**Background**

Builders of radar sets, converters and server racks cool their electronics with water-glycol through cold plates. Modules are swapped in the field, by hand and beside live electronics, so a hose must come off without draining the loop or dripping. We already make the panel plug. We need its partner: a push-pull ball-lock fluid connector, the socket half, on the end of a hose.

**Goals**

- Couples with one push of at most 120 N, with up to 2 bar left in the line.
- Parts with one hand and no tools, in one pull toward the hose. Unlatching takes 5 to 40 N.
- Both halves shut on parting. Spill is at most 0.1 ml.
- The latch moves at least 2 mm, so that a locked joint can be seen.
- Passes 5 l/min with at most 0.5 bar lost.
- Lasts 500 couplings.

**Constraints**

- Working pressure 16 bar, coupled or parted; burst above 50 bar.
- Inhibited water-glycol, -40 to +85 °C.
- At most 85 mm long, 30 mm in diameter and 45 g.
- Hose: 6 mm bore, held by an ear clamp.
- Plug: nose 10.85 mm in diameter with R0.3 edges, 19.9 mm long to a 17 mm shoulder. Its locking groove is 9.5 mm in diameter with 45° flanks, from 12.5 to 15.6 mm behind the tip. The flat valve face lies flush with the tip, can be pressed in 15 mm and starts to open at 4.7 mm. The throat round it is 6.3 mm in diameter and 6.3 mm long, then widens to 8.3 mm. Spring and seal together resist with up to 30 N.
- 5,000 a year, at a works cost under 25 euros.
- We are a fittings maker with lathes, machining centres, grinding, presses and a leak-test bench. Our suppliers cast, forge, mould plastics and rubber, coil springs, heat-treat, plate and anodise, and sell standard seals and hardware.

**Design reasoning**

**What the plug dictates**

The plug fixes much of the mouth. Its valve face must be pressed in by something that stands still in the socket. Its shoulder is 19.9 mm behind the tip and the valve travels 15 mm, so the socket's own face belongs 4.9 mm inside the mouth.

I design for 20 bar, a quarter above the working pressure, to cover surges. On the 10.85 mm nose that is 2 MPa × 92.5 mm² = 185 N. With about 36 N from my valve spring and 30 N from the plug, the latch must hold about 250 N.

For flow I choose a 5 mm bore, 19.6 mm². At 5 l/min the coolant runs at 4.2 m/s, a velocity head of 0.09 bar, so the 0.5 bar allowance covers about five heads. A 4 mm bore would raise the head to 0.23 bar and leave only two. No later passage may be tighter than the barb.

**Shutting without a puddle**

An ordinary poppet behind the nose bore is cheap, but the plug leaves an open space in front of it: 95 mm² × 14.6 mm, or 1.4 ml. The limit is 0.1 ml. I therefore use a fixed rod with a flat head and a sliding valve sleeve round it. Parted, both faces are level. The plug meets them face to face and pushes only the sleeve back.

The order of sealing matters. The nose O-ring sits 4.2 mm behind the faces, and with its R0.3 edge the plug is sealed after 4.5 mm. The rod's O-ring sits 5 mm behind, so the valve sleeve starts to leave it at 4.7 mm, just as the plug's valve opens. The margin is only 0.2 mm. The plug's throat then covers the rod ring until 11.3 mm, when flow starts.

A pressure-balanced valve would open more easily under pressure but needs another sliding seal. The brief asks for 2 bar only, so I leave it out. Pressure then helps to close the valve: at 20 bar, 61 mm² gives 123 N, plus 23 N from the spring, on a 45° stop.

**One push, and a latch that shows**

With a plain ball lock the user draws the sleeve back to couple, which is a second action. A separate ring to hold the balls out would cure that, at the price of another piece. The valve sleeve is already there: I give it the plug's diameter, 10.85 mm, and let it lie under the balls. They stand out and hold the release sleeve back by a 30° ramp. The plug's nose replaces the valve sleeve, the groove arrives after 14.6 mm, the balls go 0.6 mm in and the release sleeve snaps 3.2 mm forward on to a snap ring.

Locked, a plain 16 mm bore covers the balls, so a pull on the plug has no slope by which to move the sleeve. Eight 1/8 inch balls carry 31 N each. Four would carry 63 N. Ten would leave only 0.25 mm between their holes at the inner end, against 1.15 mm with eight. The holes end in a drill-point taper with an opening 2.75 mm wide, which keeps the balls out of the empty bore.

**Getting it all inside**

The valve sleeve's flange cannot pass the 11 mm mouth, nor the 5 mm barb, so the body splits into a tail and a housing. They join by M16 × 0.75, with an O-ring behind the thread to seal. Tightening to 10 Nm gives about 10 / (0.2 × 0.016) = 3.1 kN, or 67 MPa in the 46.5 mm² tube at the thread relief. The joint also traps the rod's foot with 0.1 mm of float.

The valve spring has 1.1 mm wire, an 11 mm mean diameter and 11 active coils, so its rate is about 0.88 N/mm. From 60 mm free to 33.5 mm fitted it gives 23 N, against an estimated 14 N of seal friction; open, it gives 36 N. The 85 mm length limit leaves room for this long, soft spring. Its stress is about 870 MPa when open, so it is preset. The lock spring uses the same wire and gives 10 N locked and 13 N drawn back.

Coolant passes four windows in the foot (32 mm²), the ring between shank and valve sleeve (24 mm²), and about 20 mm² where the plug's throat ends beside the taper of the rod's head.

**Aluminium, and what the coat asks**

The five turned pieces weigh about 31 g in aluminium. In stainless steel they would weigh about 92 g, twice the whole allowance. I choose 6061-T6, hard anodised for the sliding faces. At 50 bar the housing's thinnest pressurised tube, 1.08 mm on a 6.35 mm radius, sees 30 MPa round it. Along it, tightening and the pressure's end load give at most 67 + 19 MPa. Both are far below the 240 MPa yield.

At 5,000 a year, all five are turned from bar. Casting or forging tools would not pay, and the seal bores would need turning anyway. Close fits get 0.15 mm on the diameter, of which the coat takes 0.08. The threads are masked. The valve sleeve's seal faces are polished after coating. Seal bore, groove and adjoining seat are cut in one chucking on both tail and housing. Flats are milled, and the ball holes are drilled to a depth stop, because the depth sets the lips.

The springs are coiled outside in stainless steel. Balls, snap ring and the three EPDM O-rings are bought; EPDM suits water-glycol and the cold end. The O-rings all have a 1.5 mm cord.

**Putting it together**

The nose O-ring goes into the housing, then the valve sleeve and its spring from the rear. The tail takes its own O-ring, then the rod with its ring. Tail and housing are screwed together with thread locker, held by 19 and 17 mm spanners. The lock spring slides on from the mouth and the balls are greased into their holes. A plug without a shoulder lets the balls sink, so that the release sleeve passes over them. Last comes the snap ring.

**Check against the brief**

- Coupling push, 120 N: not met yet. I expect 36 + 14 + 30 N, plus 18 N at 2 bar, so about 100 N on the tail. Pushing on the release sleeve presses the balls on the nose: with a friction of 0.15 it takes 98 / (1 − 0.15 / tan 30°) = 132 N, a miss. The sleeve's ramp must be made steeper.
- One-handed parting: met. After 3.7 mm the sleeve stops on the tail and the same pull draws the socket off.
- Unlatching, 5 to 40 N: to be tested. The spring gives 10 to 13 N, and ball friction at 2 bar may bring it to about 26 N.
- Both halves shutting on parting, and spill of 0.1 ml: to be tested. The gaps ahead of the socket's two rings hold about 0.015 ml.
- Visible latch movement, 2 mm: met, 3.2 mm.
- 5 l/min at 0.5 bar: to be tested; the tightest passages, at the barb and at the plug's throat, are both about 20 mm².
- 16 bar and 50 bar burst: the walls meet it by calculation; seals and latch are to be tested.
- 500 couplings, and -40 to +85 °C: to be tested.
- Size: met. Length is 72.4 mm parted and 74.2 mm locked, diameter 27 mm.
- Mass, 45 g: met, 39 g.
- Hose and plug: the sizes fit, with a 7.6 mm barb in the 6 mm hose and an 11 mm bore round the 10.85 mm nose. The clamped hose's hold at 50 bar is to be tested.
- Cost, 25 euros: not costed, which must be done before release. It is served by bar turning, one alloy and coat, one spring wire, one O-ring cord, and no steel race for the balls.

Some weak spots stay open. The balls bear on anodised aluminium and will bed in slightly, so wear there decides the life; if it falls short of 500 couplings, a steel race must go in. The 0.2 mm sealing margin needs controlled lengths, whose tolerances have yet to be added up. The valve sleeve has no rear stop of its own; the plug's shoulder ends its travel. If someone presses the valve in without a plug, the latch snaps forward and needs one pull to reset. Past 3.9 mm coolant escapes too, so the mouth needs a cap, which isn't in the model yet. And the socket must stay out of loops with bare copper or no inhibitor; I still have to ask the buyer whether the cold plates are copper.

design.py (build123d, millimetres) builds the pieces and their assembly, and ends with product, the parts list, where each made piece names the folder of its shop programs. Its other words: bodies: what moves as one, the first standing still; joins: how the copies of a body hold; joints: a tree, each at 0 in the pose drawn; after: joints that move first; holds_by: the pair that keeps a setting, or hand, or load; flexible: thin and springy; stops: copies that meet at the end of a range; springs: their two ends; order: each copy with the way it comes from, and how far; show: about six seconds of the product at work; stands: false if it is held, hung or bolted down; mounted: what a wall, door or bench holds; part_of: the larger machine; yearly: how many are made in a year; spec: the ratings, loads, sizes and flows of such a product; aside: pushed off its place meanwhile; tools: tool points with their payload.

FILE: design.py
"""Push-pull ball-lock coolant socket: flat-face valve, 5 mm bore, hose barb.

Parted, the valve sleeve lies under the balls and holds them out, and they hold the release sleeve back. The plug pushes
the valve sleeve in and takes its place; the balls drop into the plug's groove and the release sleeve snaps forward over them.
"""
from math import asin, copysign, cos, degrees, radians, sin, sqrt, tan

from build123d import *


# Each made piece lies along z, from its hose end (z = 0) toward the mouth. Outlines are (diameter, z[, corner radius]).
PLAY = 0.15  # off the shaft in the close fits; the hard anodising takes up 0.08 of it
EDGE, SMALL_EDGE, ROOT_R = 0.2, 0.1, 0.3  # broken edges, and the roots of steps
CORD, GROOVE_W = 1.5, 1.8  # all O-rings and their grooves
DRILL_POINT = 118
POINT_SLOPE = 1 / tan(radians(DRILL_POINT / 2))

# Tail; its barb takes a hose of 6 mm bore with an ear clamp, its flats a 19 mm spanner (ISO 691)
BORE = 5
BARBS, BARB_PITCH, BARB_RAMP, BARB_BACK, BARB_GULLET = 4, 4.2, 3, 0.2, 0.5
BARB_ROOT, BARB_CREST, STEM_L, STEM_R = 6.6, 7.6, 23, 0.4
TIP_D, TIP_EDGE = 6.4, 0.3
TAIL_D, FLATS, FLAT_L, FLAT_R = 21, 19 - PLAY, 9, 1
TAIL_L = 44.5  # its end lies under the sleeve
FUNNEL_D, FLOOR_Z = 10, 25.5
REGISTER_D, REGISTER_L, SEAT_D = 14, 1, 15  # take the rod's foot and the housing's spigot
TAIL_RING, TAIL_GROOVE_D, TAIL_GROOVE_Z = 14.5, 17.3, 33.5  # squeezed 18%
THREAD, PITCH, THREAD_L = 16, 0.75, 7.5  # M16 x 0.75 between tail and housing, stronger than the tube it is cut on
THREAD_PLAY = 0.06  # each half is cut so much deeper on the diameter, for 6H/6g
RELIEF_W, RELIEF_R, TAIL_RELIEF_D = 2 * PITCH, 0.4, 16.2

# Sleeve, held back by the balls
SLEEVE_AT, SLEEVE_L, SLEEVE_REAR_D = 40.5, 30.5, 23
FLANGE_D, FLANGE_FROM, FLANGE_TO, FLANGE_R = 27, 1.5, 3.6, 0.6
COLLAR_D, COLLAR_FROM, COLLAR_TO = 22.3, 5.2, 6.8
BARREL_D, BARREL_TO = 21.5, 24
BAND_D, BAND_FROM, BAND_TO, STEP_L = 20.7, 11.6, 17.2, 0.5
NECK_D, NECK_FROM, NECK_TO = 19.9, 25.8, 27.1
RIM_D, RIM_FROM, RIM_EDGE = BARREL_D, 27.9, 0.3
PULL = 0.5  # it can be drawn so much further back
SKIRT_BORE, POCKET_BORE, POCKET_L, LOCK_BORE, FREE_BORE = 21.4, 19.1, 21.5, 16, 18.2
RAMP, RAMP_R = radians(30), 1  # cams the balls in, and rests on the snap ring when locked
SNAP_LEAD = 0.8  # lets the snap ring into its groove

# Housing. Its mouth takes the maker's own plug: a nose of 10.85, 19.9 long to the shoulder that meets the housing; a groove
# of 9.5 with 45 degree flanks, from 12.5 to 15.6 behind the tip; a throat of 6.3, 6.3 long, round its poppet
FOOT_D, FOOT_L, FOOT_PLAY = REGISTER_D - PLAY, 1.2, 0.1  # the rod's foot floats between tail and housing
LENGTH = 72.4  # the mouth
HOUSING_AT = FLOOR_Z + FOOT_L + FOOT_PLAY
HOUSING_D, SPIGOT_D, HOUSING_L = LOCK_BORE - PLAY, SEAT_D - PLAY, LENGTH - HOUSING_AT
LEAD_D, LEAD_L = 0.8, 1  # leads the spigot into the tail O-ring
BUTT_D, BUTT_L, BUTT_FLATS = 18.8, 6, 17 - PLAY  # seats on the tail and guides the sleeve; for a 17 mm spanner (ISO 691)
CHAMBER_D, NOSE_BORE, MOUTH_EDGE, WALL = 12.7, 11, 0.4, 0.8
SNAP_D, SNAP_WIRE, SNAP_GAP, SNAP_GROOVE_R = 16, 1.6, 3.5, 0.9  # snap ring DIN 7993 A16
SNAP_Z = HOUSING_L - 1.5 * SNAP_WIRE
# 1/8 inch balls; the drill's point leaves each hole a tapered seat, whose lips keep the ball from dropping into the bore
BALLS, BALL_D, BALL_HOLE, BALL_Z, LIP_GAP = 8, 3.175, 3.3, SNAP_Z - 3.3, 2.75
NOSE_RING, NOSE_GROOVE_D, NOSE_GROOVE_Z = 10.5, 13.5, BALL_Z - 3.4  # squeezed 12%
SHOULDER_Z = NOSE_GROOVE_Z - GROOVE_W / 2 - WALL  # the 45 degree stop of the valve sleeve
FACE_X = HOUSING_AT + BALL_Z + 0.8  # the flat faces of rod and valve sleeve, just ahead of the balls' centres

# Valve sleeve
NOSE_D, VALVE_BORE, VALVE_L = NOSE_BORE - PLAY, 6.3, 9.8
VALVE_STROKE, OVERTRAVEL = 15, 0.4  # until the plug's shoulder meets the housing; it locks so much before
VALVE_D = CHAMBER_D - 0.35  # coolant passes round it, so that the valve shuts at once
HEEL_D, HEEL_BORE, HEEL_L = 9.4, 7.8, 2.5  # centres the valve spring
FACE_R = 0.3  # more than the O-rings' squeeze, and so small that rings and balls bridge the joint with the plug
VALVE_AT = FACE_X - VALVE_L

# Sealing rod
ROD_L, SHANK_D, SHANK_R, HUB_D, HUB_Z = FACE_X - FLOOR_Z, 3, 0.4, 9.4, 2.8
HEAD_D, HEAD_L, HEAD_TAPER, TAPER_R = VALVE_BORE - PLAY, 6.5, 1.9, 3
ROD_RING, ROD_GROOVE_D = 3.5, 3.65  # stretched 4%, squeezed 12%
ROD_GROOVE_Z = ROD_L - 5  # behind the nose ring, so that the plug seals before the valve opens
WINDOWS, WINDOW_D, WINDOW_CIRCLE = 4, 3.2, 6.6  # 32 mm2, inside the valve spring

THREAD_END, BUTT_Z = TAIL_L - THREAD_L, TAIL_L - HOUSING_AT
THREAD_Z, THREAD_EDGE = BUTT_Z - THREAD_L, (THREAD - SPIGOT_D) / 2
THREAD_TO = BUTT_Z - RELIEF_W - THREAD_EDGE  # on the housing
SKIRT_L = TAIL_L + PULL - SLEEVE_AT
STOP_Z = HOUSING_AT + SHOULDER_Z - VALVE_AT
BALL_X, BALL_CIRCLE = HOUSING_AT + BALL_Z, NOSE_D + BALL_D
BALL_LIFT, BALL_BITE = PULL * tan(RAMP), (BALL_CIRCLE + BALL_D - LOCK_BORE) / 2
LIP_CIRCLE = sqrt(NOSE_BORE**2 - LIP_GAP**2)
BALL_DEPTH = (HOUSING_D - LIP_CIRCLE - (BALL_HOLE - LIP_GAP) * POINT_SLOPE) / 2  # of the hole's full diameter
BALL_SINK = (BALL_CIRCLE - LIP_CIRCLE - sqrt(BALL_D**2 - LIP_GAP**2)) / 2

# 10 N locked, 13 N drawn back
LOCK_SPRING = dict(wire=1.1, outer=18.4, active_coils=3.5, free_length=29, fitted_length=SLEEVE_AT + POCKET_L - TAIL_L - BUTT_L)
VALVE_SPRING = dict(wire=1.1, outer=12.1, active_coils=11, free_length=60, fitted_length=VALVE_AT + HEEL_L - FLOOR_Z - FOOT_L)


def ramp_start(circle, d):
    """How far behind the middle of a ball or wire on that circle the sleeve's ramp starts when it touches."""
    return ((circle - LOCK_BORE) / 2 + d / 2 / cos(RAMP)) / tan(RAMP)


def groove(face, root, z):
    """The outline of an O-ring's groove with broken edges, centred on z."""
    wall = [(face, GROOVE_W / 2 + SMALL_EDGE), (face + copysign(2 * SMALL_EDGE, root - face), GROOVE_W / 2), (root, GROOVE_W / 2)]
    return [(d, z - half) for d, half in wall] + [(d, z + half) for d, half in wall[::-1]]


RAMP_Z, RAMP_L = BALL_X - SLEEVE_AT - ramp_start(BALL_CIRCLE, BALL_D), (FREE_BORE - LOCK_BORE) / 2 / tan(RAMP)
THROW = HOUSING_AT + SNAP_Z - ramp_start(SNAP_D, SNAP_WIRE) - SLEEVE_AT - RAMP_Z  # the sleeve's way forward as it locks

GULLETS = [(i + 1) * BARB_PITCH - BARB_GULLET for i in range(BARBS)]
STEM = [(TIP_D - 2 * TIP_EDGE, 0), (TIP_D, TIP_EDGE)]
for i, z in enumerate(GULLETS):
    STEM += [(BARB_CREST, i * BARB_PITCH + BARB_RAMP), (BARB_CREST, z - BARB_BACK), (BARB_ROOT, z), (BARB_ROOT, z + BARB_GULLET)]
STEM += [(BARB_CREST, BARBS * BARB_PITCH + BARB_RAMP), (BARB_CREST, STEM_L, STEM_R), (TAIL_D - 2 * EDGE, STEM_L), (TAIL_D, STEM_L + EDGE)]
TAIL_BODY = [(TAIL_D, TAIL_L - EDGE), (TAIL_D - 2 * EDGE, TAIL_L)]
TAIL_BORE = [(BORE + 2 * SMALL_EDGE, 0), (BORE, SMALL_EDGE), (BORE, FLOOR_Z - (FUNNEL_D - BORE) / 2 * POINT_SLOPE), (FUNNEL_D, FLOOR_Z)]
TAIL_SEAT = [(REGISTER_D, FLOOR_Z), (REGISTER_D, FLOOR_Z + REGISTER_L - EDGE), (REGISTER_D + 2 * EDGE, FLOOR_Z + REGISTER_L),
             (SEAT_D, FLOOR_Z + REGISTER_L)]
TAIL_THREAD = [(SEAT_D, THREAD_END - RELIEF_W), (TAIL_RELIEF_D, THREAD_END - RELIEF_W), (TAIL_RELIEF_D, THREAD_END),
               (THREAD, THREAD_END), (THREAD, TAIL_L - EDGE), (THREAD + 2 * EDGE, TAIL_L)]

SLEEVE_GRIP = [(SLEEVE_REAR_D, 0), (FLANGE_D, FLANGE_FROM, FLANGE_R)]
SLEEVE_BARREL = [(FLANGE_D, FLANGE_TO, FLANGE_R), (COLLAR_D, COLLAR_FROM, ROOT_R), (COLLAR_D, COLLAR_TO), (BARREL_D, COLLAR_TO + STEP_L),
                 (BARREL_D, BAND_FROM), (BAND_D, BAND_FROM + STEP_L), (BAND_D, BAND_TO), (BARREL_D, BAND_TO + STEP_L),
                 (BARREL_D, BARREL_TO), (NECK_D, NECK_FROM), (NECK_D, NECK_TO, ROOT_R), (RIM_D, RIM_FROM),
                 (RIM_D, SLEEVE_L - RIM_EDGE), (RIM_D - 2 * RIM_EDGE, SLEEVE_L)]
SLEEVE_POCKET = [(SKIRT_BORE + 2 * EDGE, 0), (SKIRT_BORE, EDGE), (SKIRT_BORE, SKIRT_L), (POCKET_BORE + 2 * EDGE, SKIRT_L),
                 (POCKET_BORE, SKIRT_L + EDGE), (POCKET_BORE, POCKET_L), (LOCK_BORE + 2 * EDGE, POCKET_L), (LOCK_BORE, POCKET_L + EDGE)]
SLEEVE_LOCK = [(LOCK_BORE, RAMP_Z, RAMP_R), (FREE_BORE, RAMP_Z + RAMP_L), (FREE_BORE, SLEEVE_L - SNAP_LEAD), (FREE_BORE + 2 * SNAP_LEAD, SLEEVE_L)]

HOUSING_SPIGOT = [(SPIGOT_D - LEAD_D, 0), (SPIGOT_D, LEAD_L), (SPIGOT_D, THREAD_Z - THREAD_EDGE), (THREAD, THREAD_Z), (THREAD, THREAD_TO),
                  (SPIGOT_D, BUTT_Z - RELIEF_W, RELIEF_R), (SPIGOT_D, BUTT_Z, RELIEF_R), (BUTT_D - 2 * EDGE, BUTT_Z), (BUTT_D, BUTT_Z + EDGE)]
HOUSING_FRONT = [(BUTT_D, BUTT_Z + BUTT_L - EDGE), (BUTT_D - 2 * EDGE, BUTT_Z + BUTT_L), (HOUSING_D, BUTT_Z + BUTT_L),
                 (HOUSING_D, HOUSING_L - MOUTH_EDGE), (HOUSING_D - 2 * MOUTH_EDGE, HOUSING_L)]
HOUSING_CHAMBER = [(CHAMBER_D + 2 * EDGE, 0), (CHAMBER_D, EDGE), (CHAMBER_D, SHOULDER_Z - (CHAMBER_D - NOSE_BORE) / 2), (NOSE_BORE, SHOULDER_Z)]
HOUSING_MOUTH = [(NOSE_BORE, HOUSING_L - MOUTH_EDGE), (NOSE_BORE + 2 * MOUTH_EDGE, HOUSING_L)]

ROD_FOOT = [(FOOT_D - 2 * EDGE, 0), (FOOT_D, EDGE), (FOOT_D, FOOT_L), (HUB_D, FOOT_L)]
ROD_SHANK = [(SHANK_D, HUB_Z, SHANK_R), (SHANK_D, ROD_L - HEAD_L - HEAD_TAPER, TAPER_R), (HEAD_D, ROD_L - HEAD_L)]
ROD_HEAD = [(HEAD_D, ROD_L - EDGE), (HEAD_D - 2 * EDGE, ROD_L)]

VALVE_HEEL = [(HEEL_D - 2 * EDGE, 0), (HEEL_D, EDGE), (HEEL_D, HEEL_L), (VALVE_D - 2 * EDGE, HEEL_L), (VALVE_D, HEEL_L + EDGE)]
VALVE_OUTSIDE = [(VALVE_D, STOP_Z - (VALVE_D - NOSE_BORE) / 2), (NOSE_D, STOP_Z + PLAY / 2), (NOSE_D, VALVE_L, FACE_R)]
VALVE_INSIDE = [(HEEL_BORE, 0), (VALVE_BORE, VALVE_L - HEAD_L), (VALVE_BORE, VALVE_L, FACE_R)]


def turned(outside, inside=None):
    """The solid that sweeps about z between two outlines, or between one and the axis."""
    outline = outside + (inside or [(0, outside[0][1]), (0, outside[-1][1])])[::-1]
    with BuildPart() as solid:
        with BuildSketch(Plane.XZ) as section:
            Polygon(*[(p[0] / 2, p[1]) for p in outline], align=None)
            for d, z, radius in (p for p in outline if len(p) == 3):
                fillet(section.vertices().sort_by_distance((d / 2, z, 0))[0], radius)
        revolve(axis=Axis.Z)
    return solid.part


def make_tail():
    with BuildPart() as tail:
        add(turned(STEM + TAIL_BODY, TAIL_BORE + TAIL_SEAT + groove(SEAT_D, TAIL_GROOVE_D, TAIL_GROOVE_Z) + TAIL_THREAD))
        with BuildSketch(Plane.YZ):  # spanner flats, which run out in a radius
            with Locations(*[(side * (FLATS + TAIL_D) / 2, STEM_L) for side in (1, -1)]):
                RectangleRounded(TAIL_D, 2 * FLAT_L, FLAT_R)
        extrude(amount=TAIL_D, both=True, mode=Mode.SUBTRACT)
    return tail.part


def make_sleeve():
    with BuildPart() as sleeve:
        add(turned(SLEEVE_GRIP + SLEEVE_BARREL, SLEEVE_POCKET + SLEEVE_LOCK))
    return sleeve.part


def make_housing():
    with BuildPart() as housing:
        add(turned(HOUSING_SPIGOT + HOUSING_FRONT, HOUSING_CHAMBER + groove(NOSE_BORE, NOSE_GROOVE_D, NOSE_GROOVE_Z) + HOUSING_MOUTH))
        with Locations((0, 0, SNAP_Z)):
            Torus((SNAP_D - SNAP_WIRE) / 2 + SNAP_GROOVE_R, SNAP_GROOVE_R, mode=Mode.SUBTRACT)
        with BuildSketch(Plane.XY.offset(BUTT_Z)):  # spanner flats
            with GridLocations(0, BUTT_FLATS + BUTT_D, 1, 2):
                Rectangle(BUTT_D, BUTT_D)
        extrude(amount=BUTT_L, mode=Mode.SUBTRACT)
        with Locations((0, 0, BALL_Z)), PolarLocations(HOUSING_D / 2 - BALL_DEPTH, BALLS):  # ball holes and their seats
            on_base = (Align.CENTER, Align.CENTER, Align.MIN)
            Cylinder(BALL_HOLE / 2, BALL_D, rotation=(0, 90, 0), align=on_base, mode=Mode.SUBTRACT)
            Cone(BALL_HOLE / 2, 0, BALL_HOLE / 2 * POINT_SLOPE, rotation=(0, -90, 0), align=on_base, mode=Mode.SUBTRACT)
    return housing.part


def make_rod():
    with BuildPart() as rod:
        add(turned(ROD_FOOT + ROD_SHANK + groove(HEAD_D, ROD_GROOVE_D, ROD_GROOVE_Z) + ROD_HEAD))
        with BuildSketch():
            with PolarLocations(WINDOW_CIRCLE / 2, WINDOWS):
                Circle(WINDOW_D / 2)
        extrude(amount=HUB_Z + SHANK_R, mode=Mode.SUBTRACT)
    return rod.part


def make_valve():
    with BuildPart() as valve:
        add(turned(VALVE_HEEL + VALVE_OUTSIDE, VALVE_INSIDE))
    return valve.part


def make_spring(sizes):
    with BuildPart() as spring:
        with BuildSketch():
            Circle(sizes["outer"] / 2)
            Circle(sizes["outer"] / 2 - sizes["wire"], mode=Mode.SUBTRACT)
        extrude(amount=sizes["fitted_length"])
    return spring.part


def make_lock_spring():
    return make_spring(LOCK_SPRING)


def make_valve_spring():
    return make_spring(VALVE_SPRING)


def make_ball():
    with BuildPart() as ball:
        Sphere(BALL_D / 2)
    return ball.part


def make_o_ring(bore):
    with BuildPart() as ring:
        Torus((bore + CORD) / 2, CORD / 2)
    return ring.part


def make_snap_ring():
    gap = degrees(2 * asin(SNAP_GAP / SNAP_D))
    with BuildPart() as ring:
        Torus(SNAP_D / 2, SNAP_WIRE / 2, major_angle=360 - gap, rotation=(0, 0, gap / 2))
    return ring.part


# The socket lies along x, the barb's tip at x = 0
HEIGHT = FLANGE_D / 2
BALL_WAYS = [[0, sin(radians(360 * i / BALLS)), cos(radians(360 * i / BALLS))] for i in range(BALLS)]


def on_axis(x):
    return [x, 0, HEIGHT]


def at(x):
    return Location(on_axis(x), (0, 90, 0))


def ball_centre(way):
    return [BALL_X, way[1] * BALL_CIRCLE / 2, HEIGHT + way[2] * BALL_CIRCLE / 2]


if __name__ == "__main__":
    ball = make_ball()
    assembly = Compound(children=[
        at(0) * make_tail(),  # Tail-1
        at(HOUSING_AT) * make_housing(),  # Housing-1
        at(SLEEVE_AT) * make_sleeve(),  # Release sleeve-1
        at(FLOOR_Z) * make_rod(),  # Sealing rod-1
        at(VALVE_AT) * make_valve(),  # Valve sleeve-1
        at(TAIL_L + BUTT_L) * make_lock_spring(),  # Lock spring-1
        at(FLOOR_Z + FOOT_L) * make_valve_spring(),  # Valve spring-1
        at(HOUSING_AT + SNAP_Z) * make_snap_ring(),  # Snap ring-1
        at(TAIL_GROOVE_Z) * make_o_ring(TAIL_RING),  # Tail O-ring-1
        at(HOUSING_AT + NOSE_GROOVE_Z) * make_o_ring(NOSE_RING),  # Nose O-ring-1
        at(FLOOR_Z + ROD_GROOVE_Z) * make_o_ring(ROD_RING),  # Rod O-ring-1
        *[Location(ball_centre(way)) * ball for way in BALL_WAYS],  # Ball
    ])

ALLOY = {"material": "aluminium 6061-T6", "finish": "#2b2c29 anodised aluminium"}
WIRE = {"material": "stainless steel 304", "finish": "stainless steel"}
RUBBER = {"material": "rubber EPDM", "finish": "black rubber"}  # 70 Shore A, peroxide cured
HOSE_END, MOUTH_END = [-1, 0, 0], [1, 0, 0]
LIFTS = [f"ball {i + 1}" for i in range(BALLS)]
BALLS_IN, BALLS_OUT = dict.fromkeys(LIFTS, -BALL_BITE), dict.fromkeys(LIFTS, 0)
MATED = VALVE_STROKE - OVERTRAVEL

product = {
    "name": "Push-pull ball-lock coolant socket with hose barb",
    "yearly": 5000,
    "part_of": "liquid cooling loop",
    "stands": False,
    "mounted": ["Tail-1"],  # it hangs on its hose and its plug, and is bolted to nothing
    "pieces": {
        "Tail": {"folder": "tail", **ALLOY, "threads": [
            {"male": False, "d": THREAD, "pitch": PITCH, "from": [0, 0, TAIL_L], "to": [0, 0, THREAD_END]}]},
        "Housing": {"folder": "housing", **ALLOY, "threads": [
            {"male": True, "d": THREAD, "pitch": PITCH, "from": [0, 0, THREAD_Z], "to": [0, 0, THREAD_TO]}]},
        "Release sleeve": {"folder": "sleeve", **ALLOY},
        "Sealing rod": {"folder": "rod", **ALLOY},
        "Valve sleeve": {"folder": "valve", **ALLOY},
        "Lock spring": {"folder": "lock_spring", **WIRE},
        "Valve spring": {"folder": "valve_spring", **WIRE},
        "Snap ring": {"bought": "round wire snap ring DIN 7993 A16, on a shaft 16, wire 1.6", "material": "stainless spring steel 301",
                      "finish": "stainless steel", "grams": 0.75, "flexible": True},
        "Tail O-ring": {"bought": f"ORING {TAIL_RING}x{CORD}", **RUBBER},
        "Nose O-ring": {"bought": f"ORING {NOSE_RING}x{CORD}", **RUBBER},
        "Rod O-ring": {"bought": f"ORING {ROD_RING}x{CORD}", **RUBBER},
        "Ball": {"bought": f"BALL {BALL_D}", "material": "stainless steel 420", "finish": "stainless steel"},
    },
    "bodies": {"socket": ["Tail-1", "Housing-1", "Sealing rod-1"], "sleeve": ["Release sleeve-1"], "valve": ["Valve sleeve-1"],
               **{lift: [f"Ball-{i + 1}"] for i, lift in enumerate(LIFTS)}},
    "joins": [["Tail-1", "Housing-1", "glue"]],  # thread locker, on the thread only
    # The plug, which is not part of the socket, pushes the valve sleeve and ends its travel; its groove takes and lifts the balls.
    "joints": [  # both sleeves and the balls are also free to turn
        {"name": "release", "type": "slide", "on": "socket", "moves": "sleeve", "at": on_axis(BALL_X), "axis": HOSE_END,
         "range": [-THROW, PULL], "after": {"valve": MATED, **BALLS_IN}},
        {"name": "valve", "type": "slide", "on": "socket", "moves": "valve", "at": on_axis(FACE_X), "axis": HOSE_END,
         "range": [0, VALVE_STROKE], "holds_by": "load"},
        *[{"name": lift, "type": "slide", "on": "socket", "moves": lift, "at": ball_centre(way), "axis": way, "range": [-BALL_SINK, BALL_LIFT],
           "after": {"valve": MATED, "release": PULL}, "holds_by": "load"} for lift, way in zip(LIFTS, BALL_WAYS)],
    ],
    "stops": [
        {"joint": "release", "at": -THROW, "between": ["Release sleeve-1", "Snap ring-1"]},
        {"joint": "release", "at": PULL, "between": ["Release sleeve-1", "Tail-1"]},
        {"joint": "valve", "at": 0, "between": ["Valve sleeve-1", "Housing-1"]},
        *[{"joint": lift, "at": end, "between": [f"Ball-{i + 1}", stop]}
          for i, lift in enumerate(LIFTS) for end, stop in ((-BALL_SINK, "Housing-1"), (BALL_LIFT, "Release sleeve-1"))],
    ],
    "springs": [
        {"copy": "Lock spring-1", "from": ["socket", on_axis(TAIL_L + BUTT_L)], "to": ["sleeve", on_axis(SLEEVE_AT + POCKET_L)]},
        {"copy": "Valve spring-1", "from": ["socket", on_axis(FLOOR_Z + FOOT_L)], "to": ["valve", on_axis(VALVE_AT + HEEL_L)]},
    ],

    "order": [  # O-rings, balls and ramp get a film of PFPE grease
        {"put": ["Housing-1"]},
        {"put": ["Nose O-ring-1"], "from": MOUTH_END, "travel": 12},
        {"put": ["Valve sleeve-1"], "from": HOSE_END, "travel": 42},
        {"put": ["Valve spring-1"], "from": HOSE_END, "travel": 36},
        {"group": "rod", "steps": [{"put": ["Sealing rod-1"]}, {"put": ["Rod O-ring-1"], "from": MOUTH_END, "travel": 7}]},
        {"group": "tail", "steps": [{"put": ["Tail-1"]}, {"put": ["Tail O-ring-1"], "from": MOUTH_END, "travel": 14},
                                    {"put": ["@rod"], "from": MOUTH_END, "travel": 20}]},
        {"put": ["@tail"], "from": HOSE_END, "travel": 42},  # tightened to 10 Nm between the two pairs of flats
        {"put": ["Lock spring-1"], "from": MOUTH_END, "travel": 24},
        *[{"put": [f"Ball-{i + 1}"], "from": way, "travel": 5} for i, way in enumerate(BALL_WAYS)],
        # a plug without a shoulder holds the valve open and takes the balls in, so that the lock bore passes them
        {"put": ["Release sleeve-1"], "from": MOUTH_END, "travel": 34,
         "aside": {"Valve sleeve-1": [-MATED, 0, 0], **{f"Ball-{i + 1}": [-BALL_BITE * v for v in way] for i, way in enumerate(BALL_WAYS)}}},
        {"put": ["Snap ring-1"], "from": MOUTH_END, "travel": 6},
    ],
    "show": [
        {"move": {"valve": MATED}, "seconds": 1.6},
        {"move": {**BALLS_IN, "release": -BALL_BITE / tan(RAMP)}, "seconds": 0.3},
        {"move": {"release": -THROW}, "seconds": 0.3},
        {"move": {"release": -THROW}, "seconds": 0.8},
        {"move": {"release": PULL}, "seconds": 0.9},
        {"move": BALLS_OUT, "seconds": 0.3},
        {"move": {"valve": 0}, "seconds": 1.4},
        {"move": {"release": 0}, "seconds": 0.4},
    ],
    "spec": {
        "size": [LENGTH, FLANGE_D, FLANGE_D],
        "grams": 39,
        "mates": [["Tail-1", "hose barb 6"]],  # the mouth follows no public standard
        "swap": {"pull": HOSE_END, "grip": "Release sleeve-1", "release": "release", "tools": False},  # with 3 bar at most in the line
        "loop": {"of": "water-glycol", "lpm": 5.9, "bar": 20},
        "flows": [{"of": "water-glycol", "bar": 20, "in": on_axis(1), "out": on_axis(FACE_X + 2),
                   "open": {"valve": MATED}, "shut": {"valve": 0}, "bore": BORE}],  # 5 by area; round the rod it is a ring of 24 mm2
        "loads": [{"in": "Tail-1", "bar": 20}, {"in": "Housing-1", "bar": 20}, {"joint": "release", "newtons": 150},
                  {"joint": "valve", "newtons": 150}, {"on": "Housing-1", "newtons": 250, "way": MOUTH_END}],
    },
}
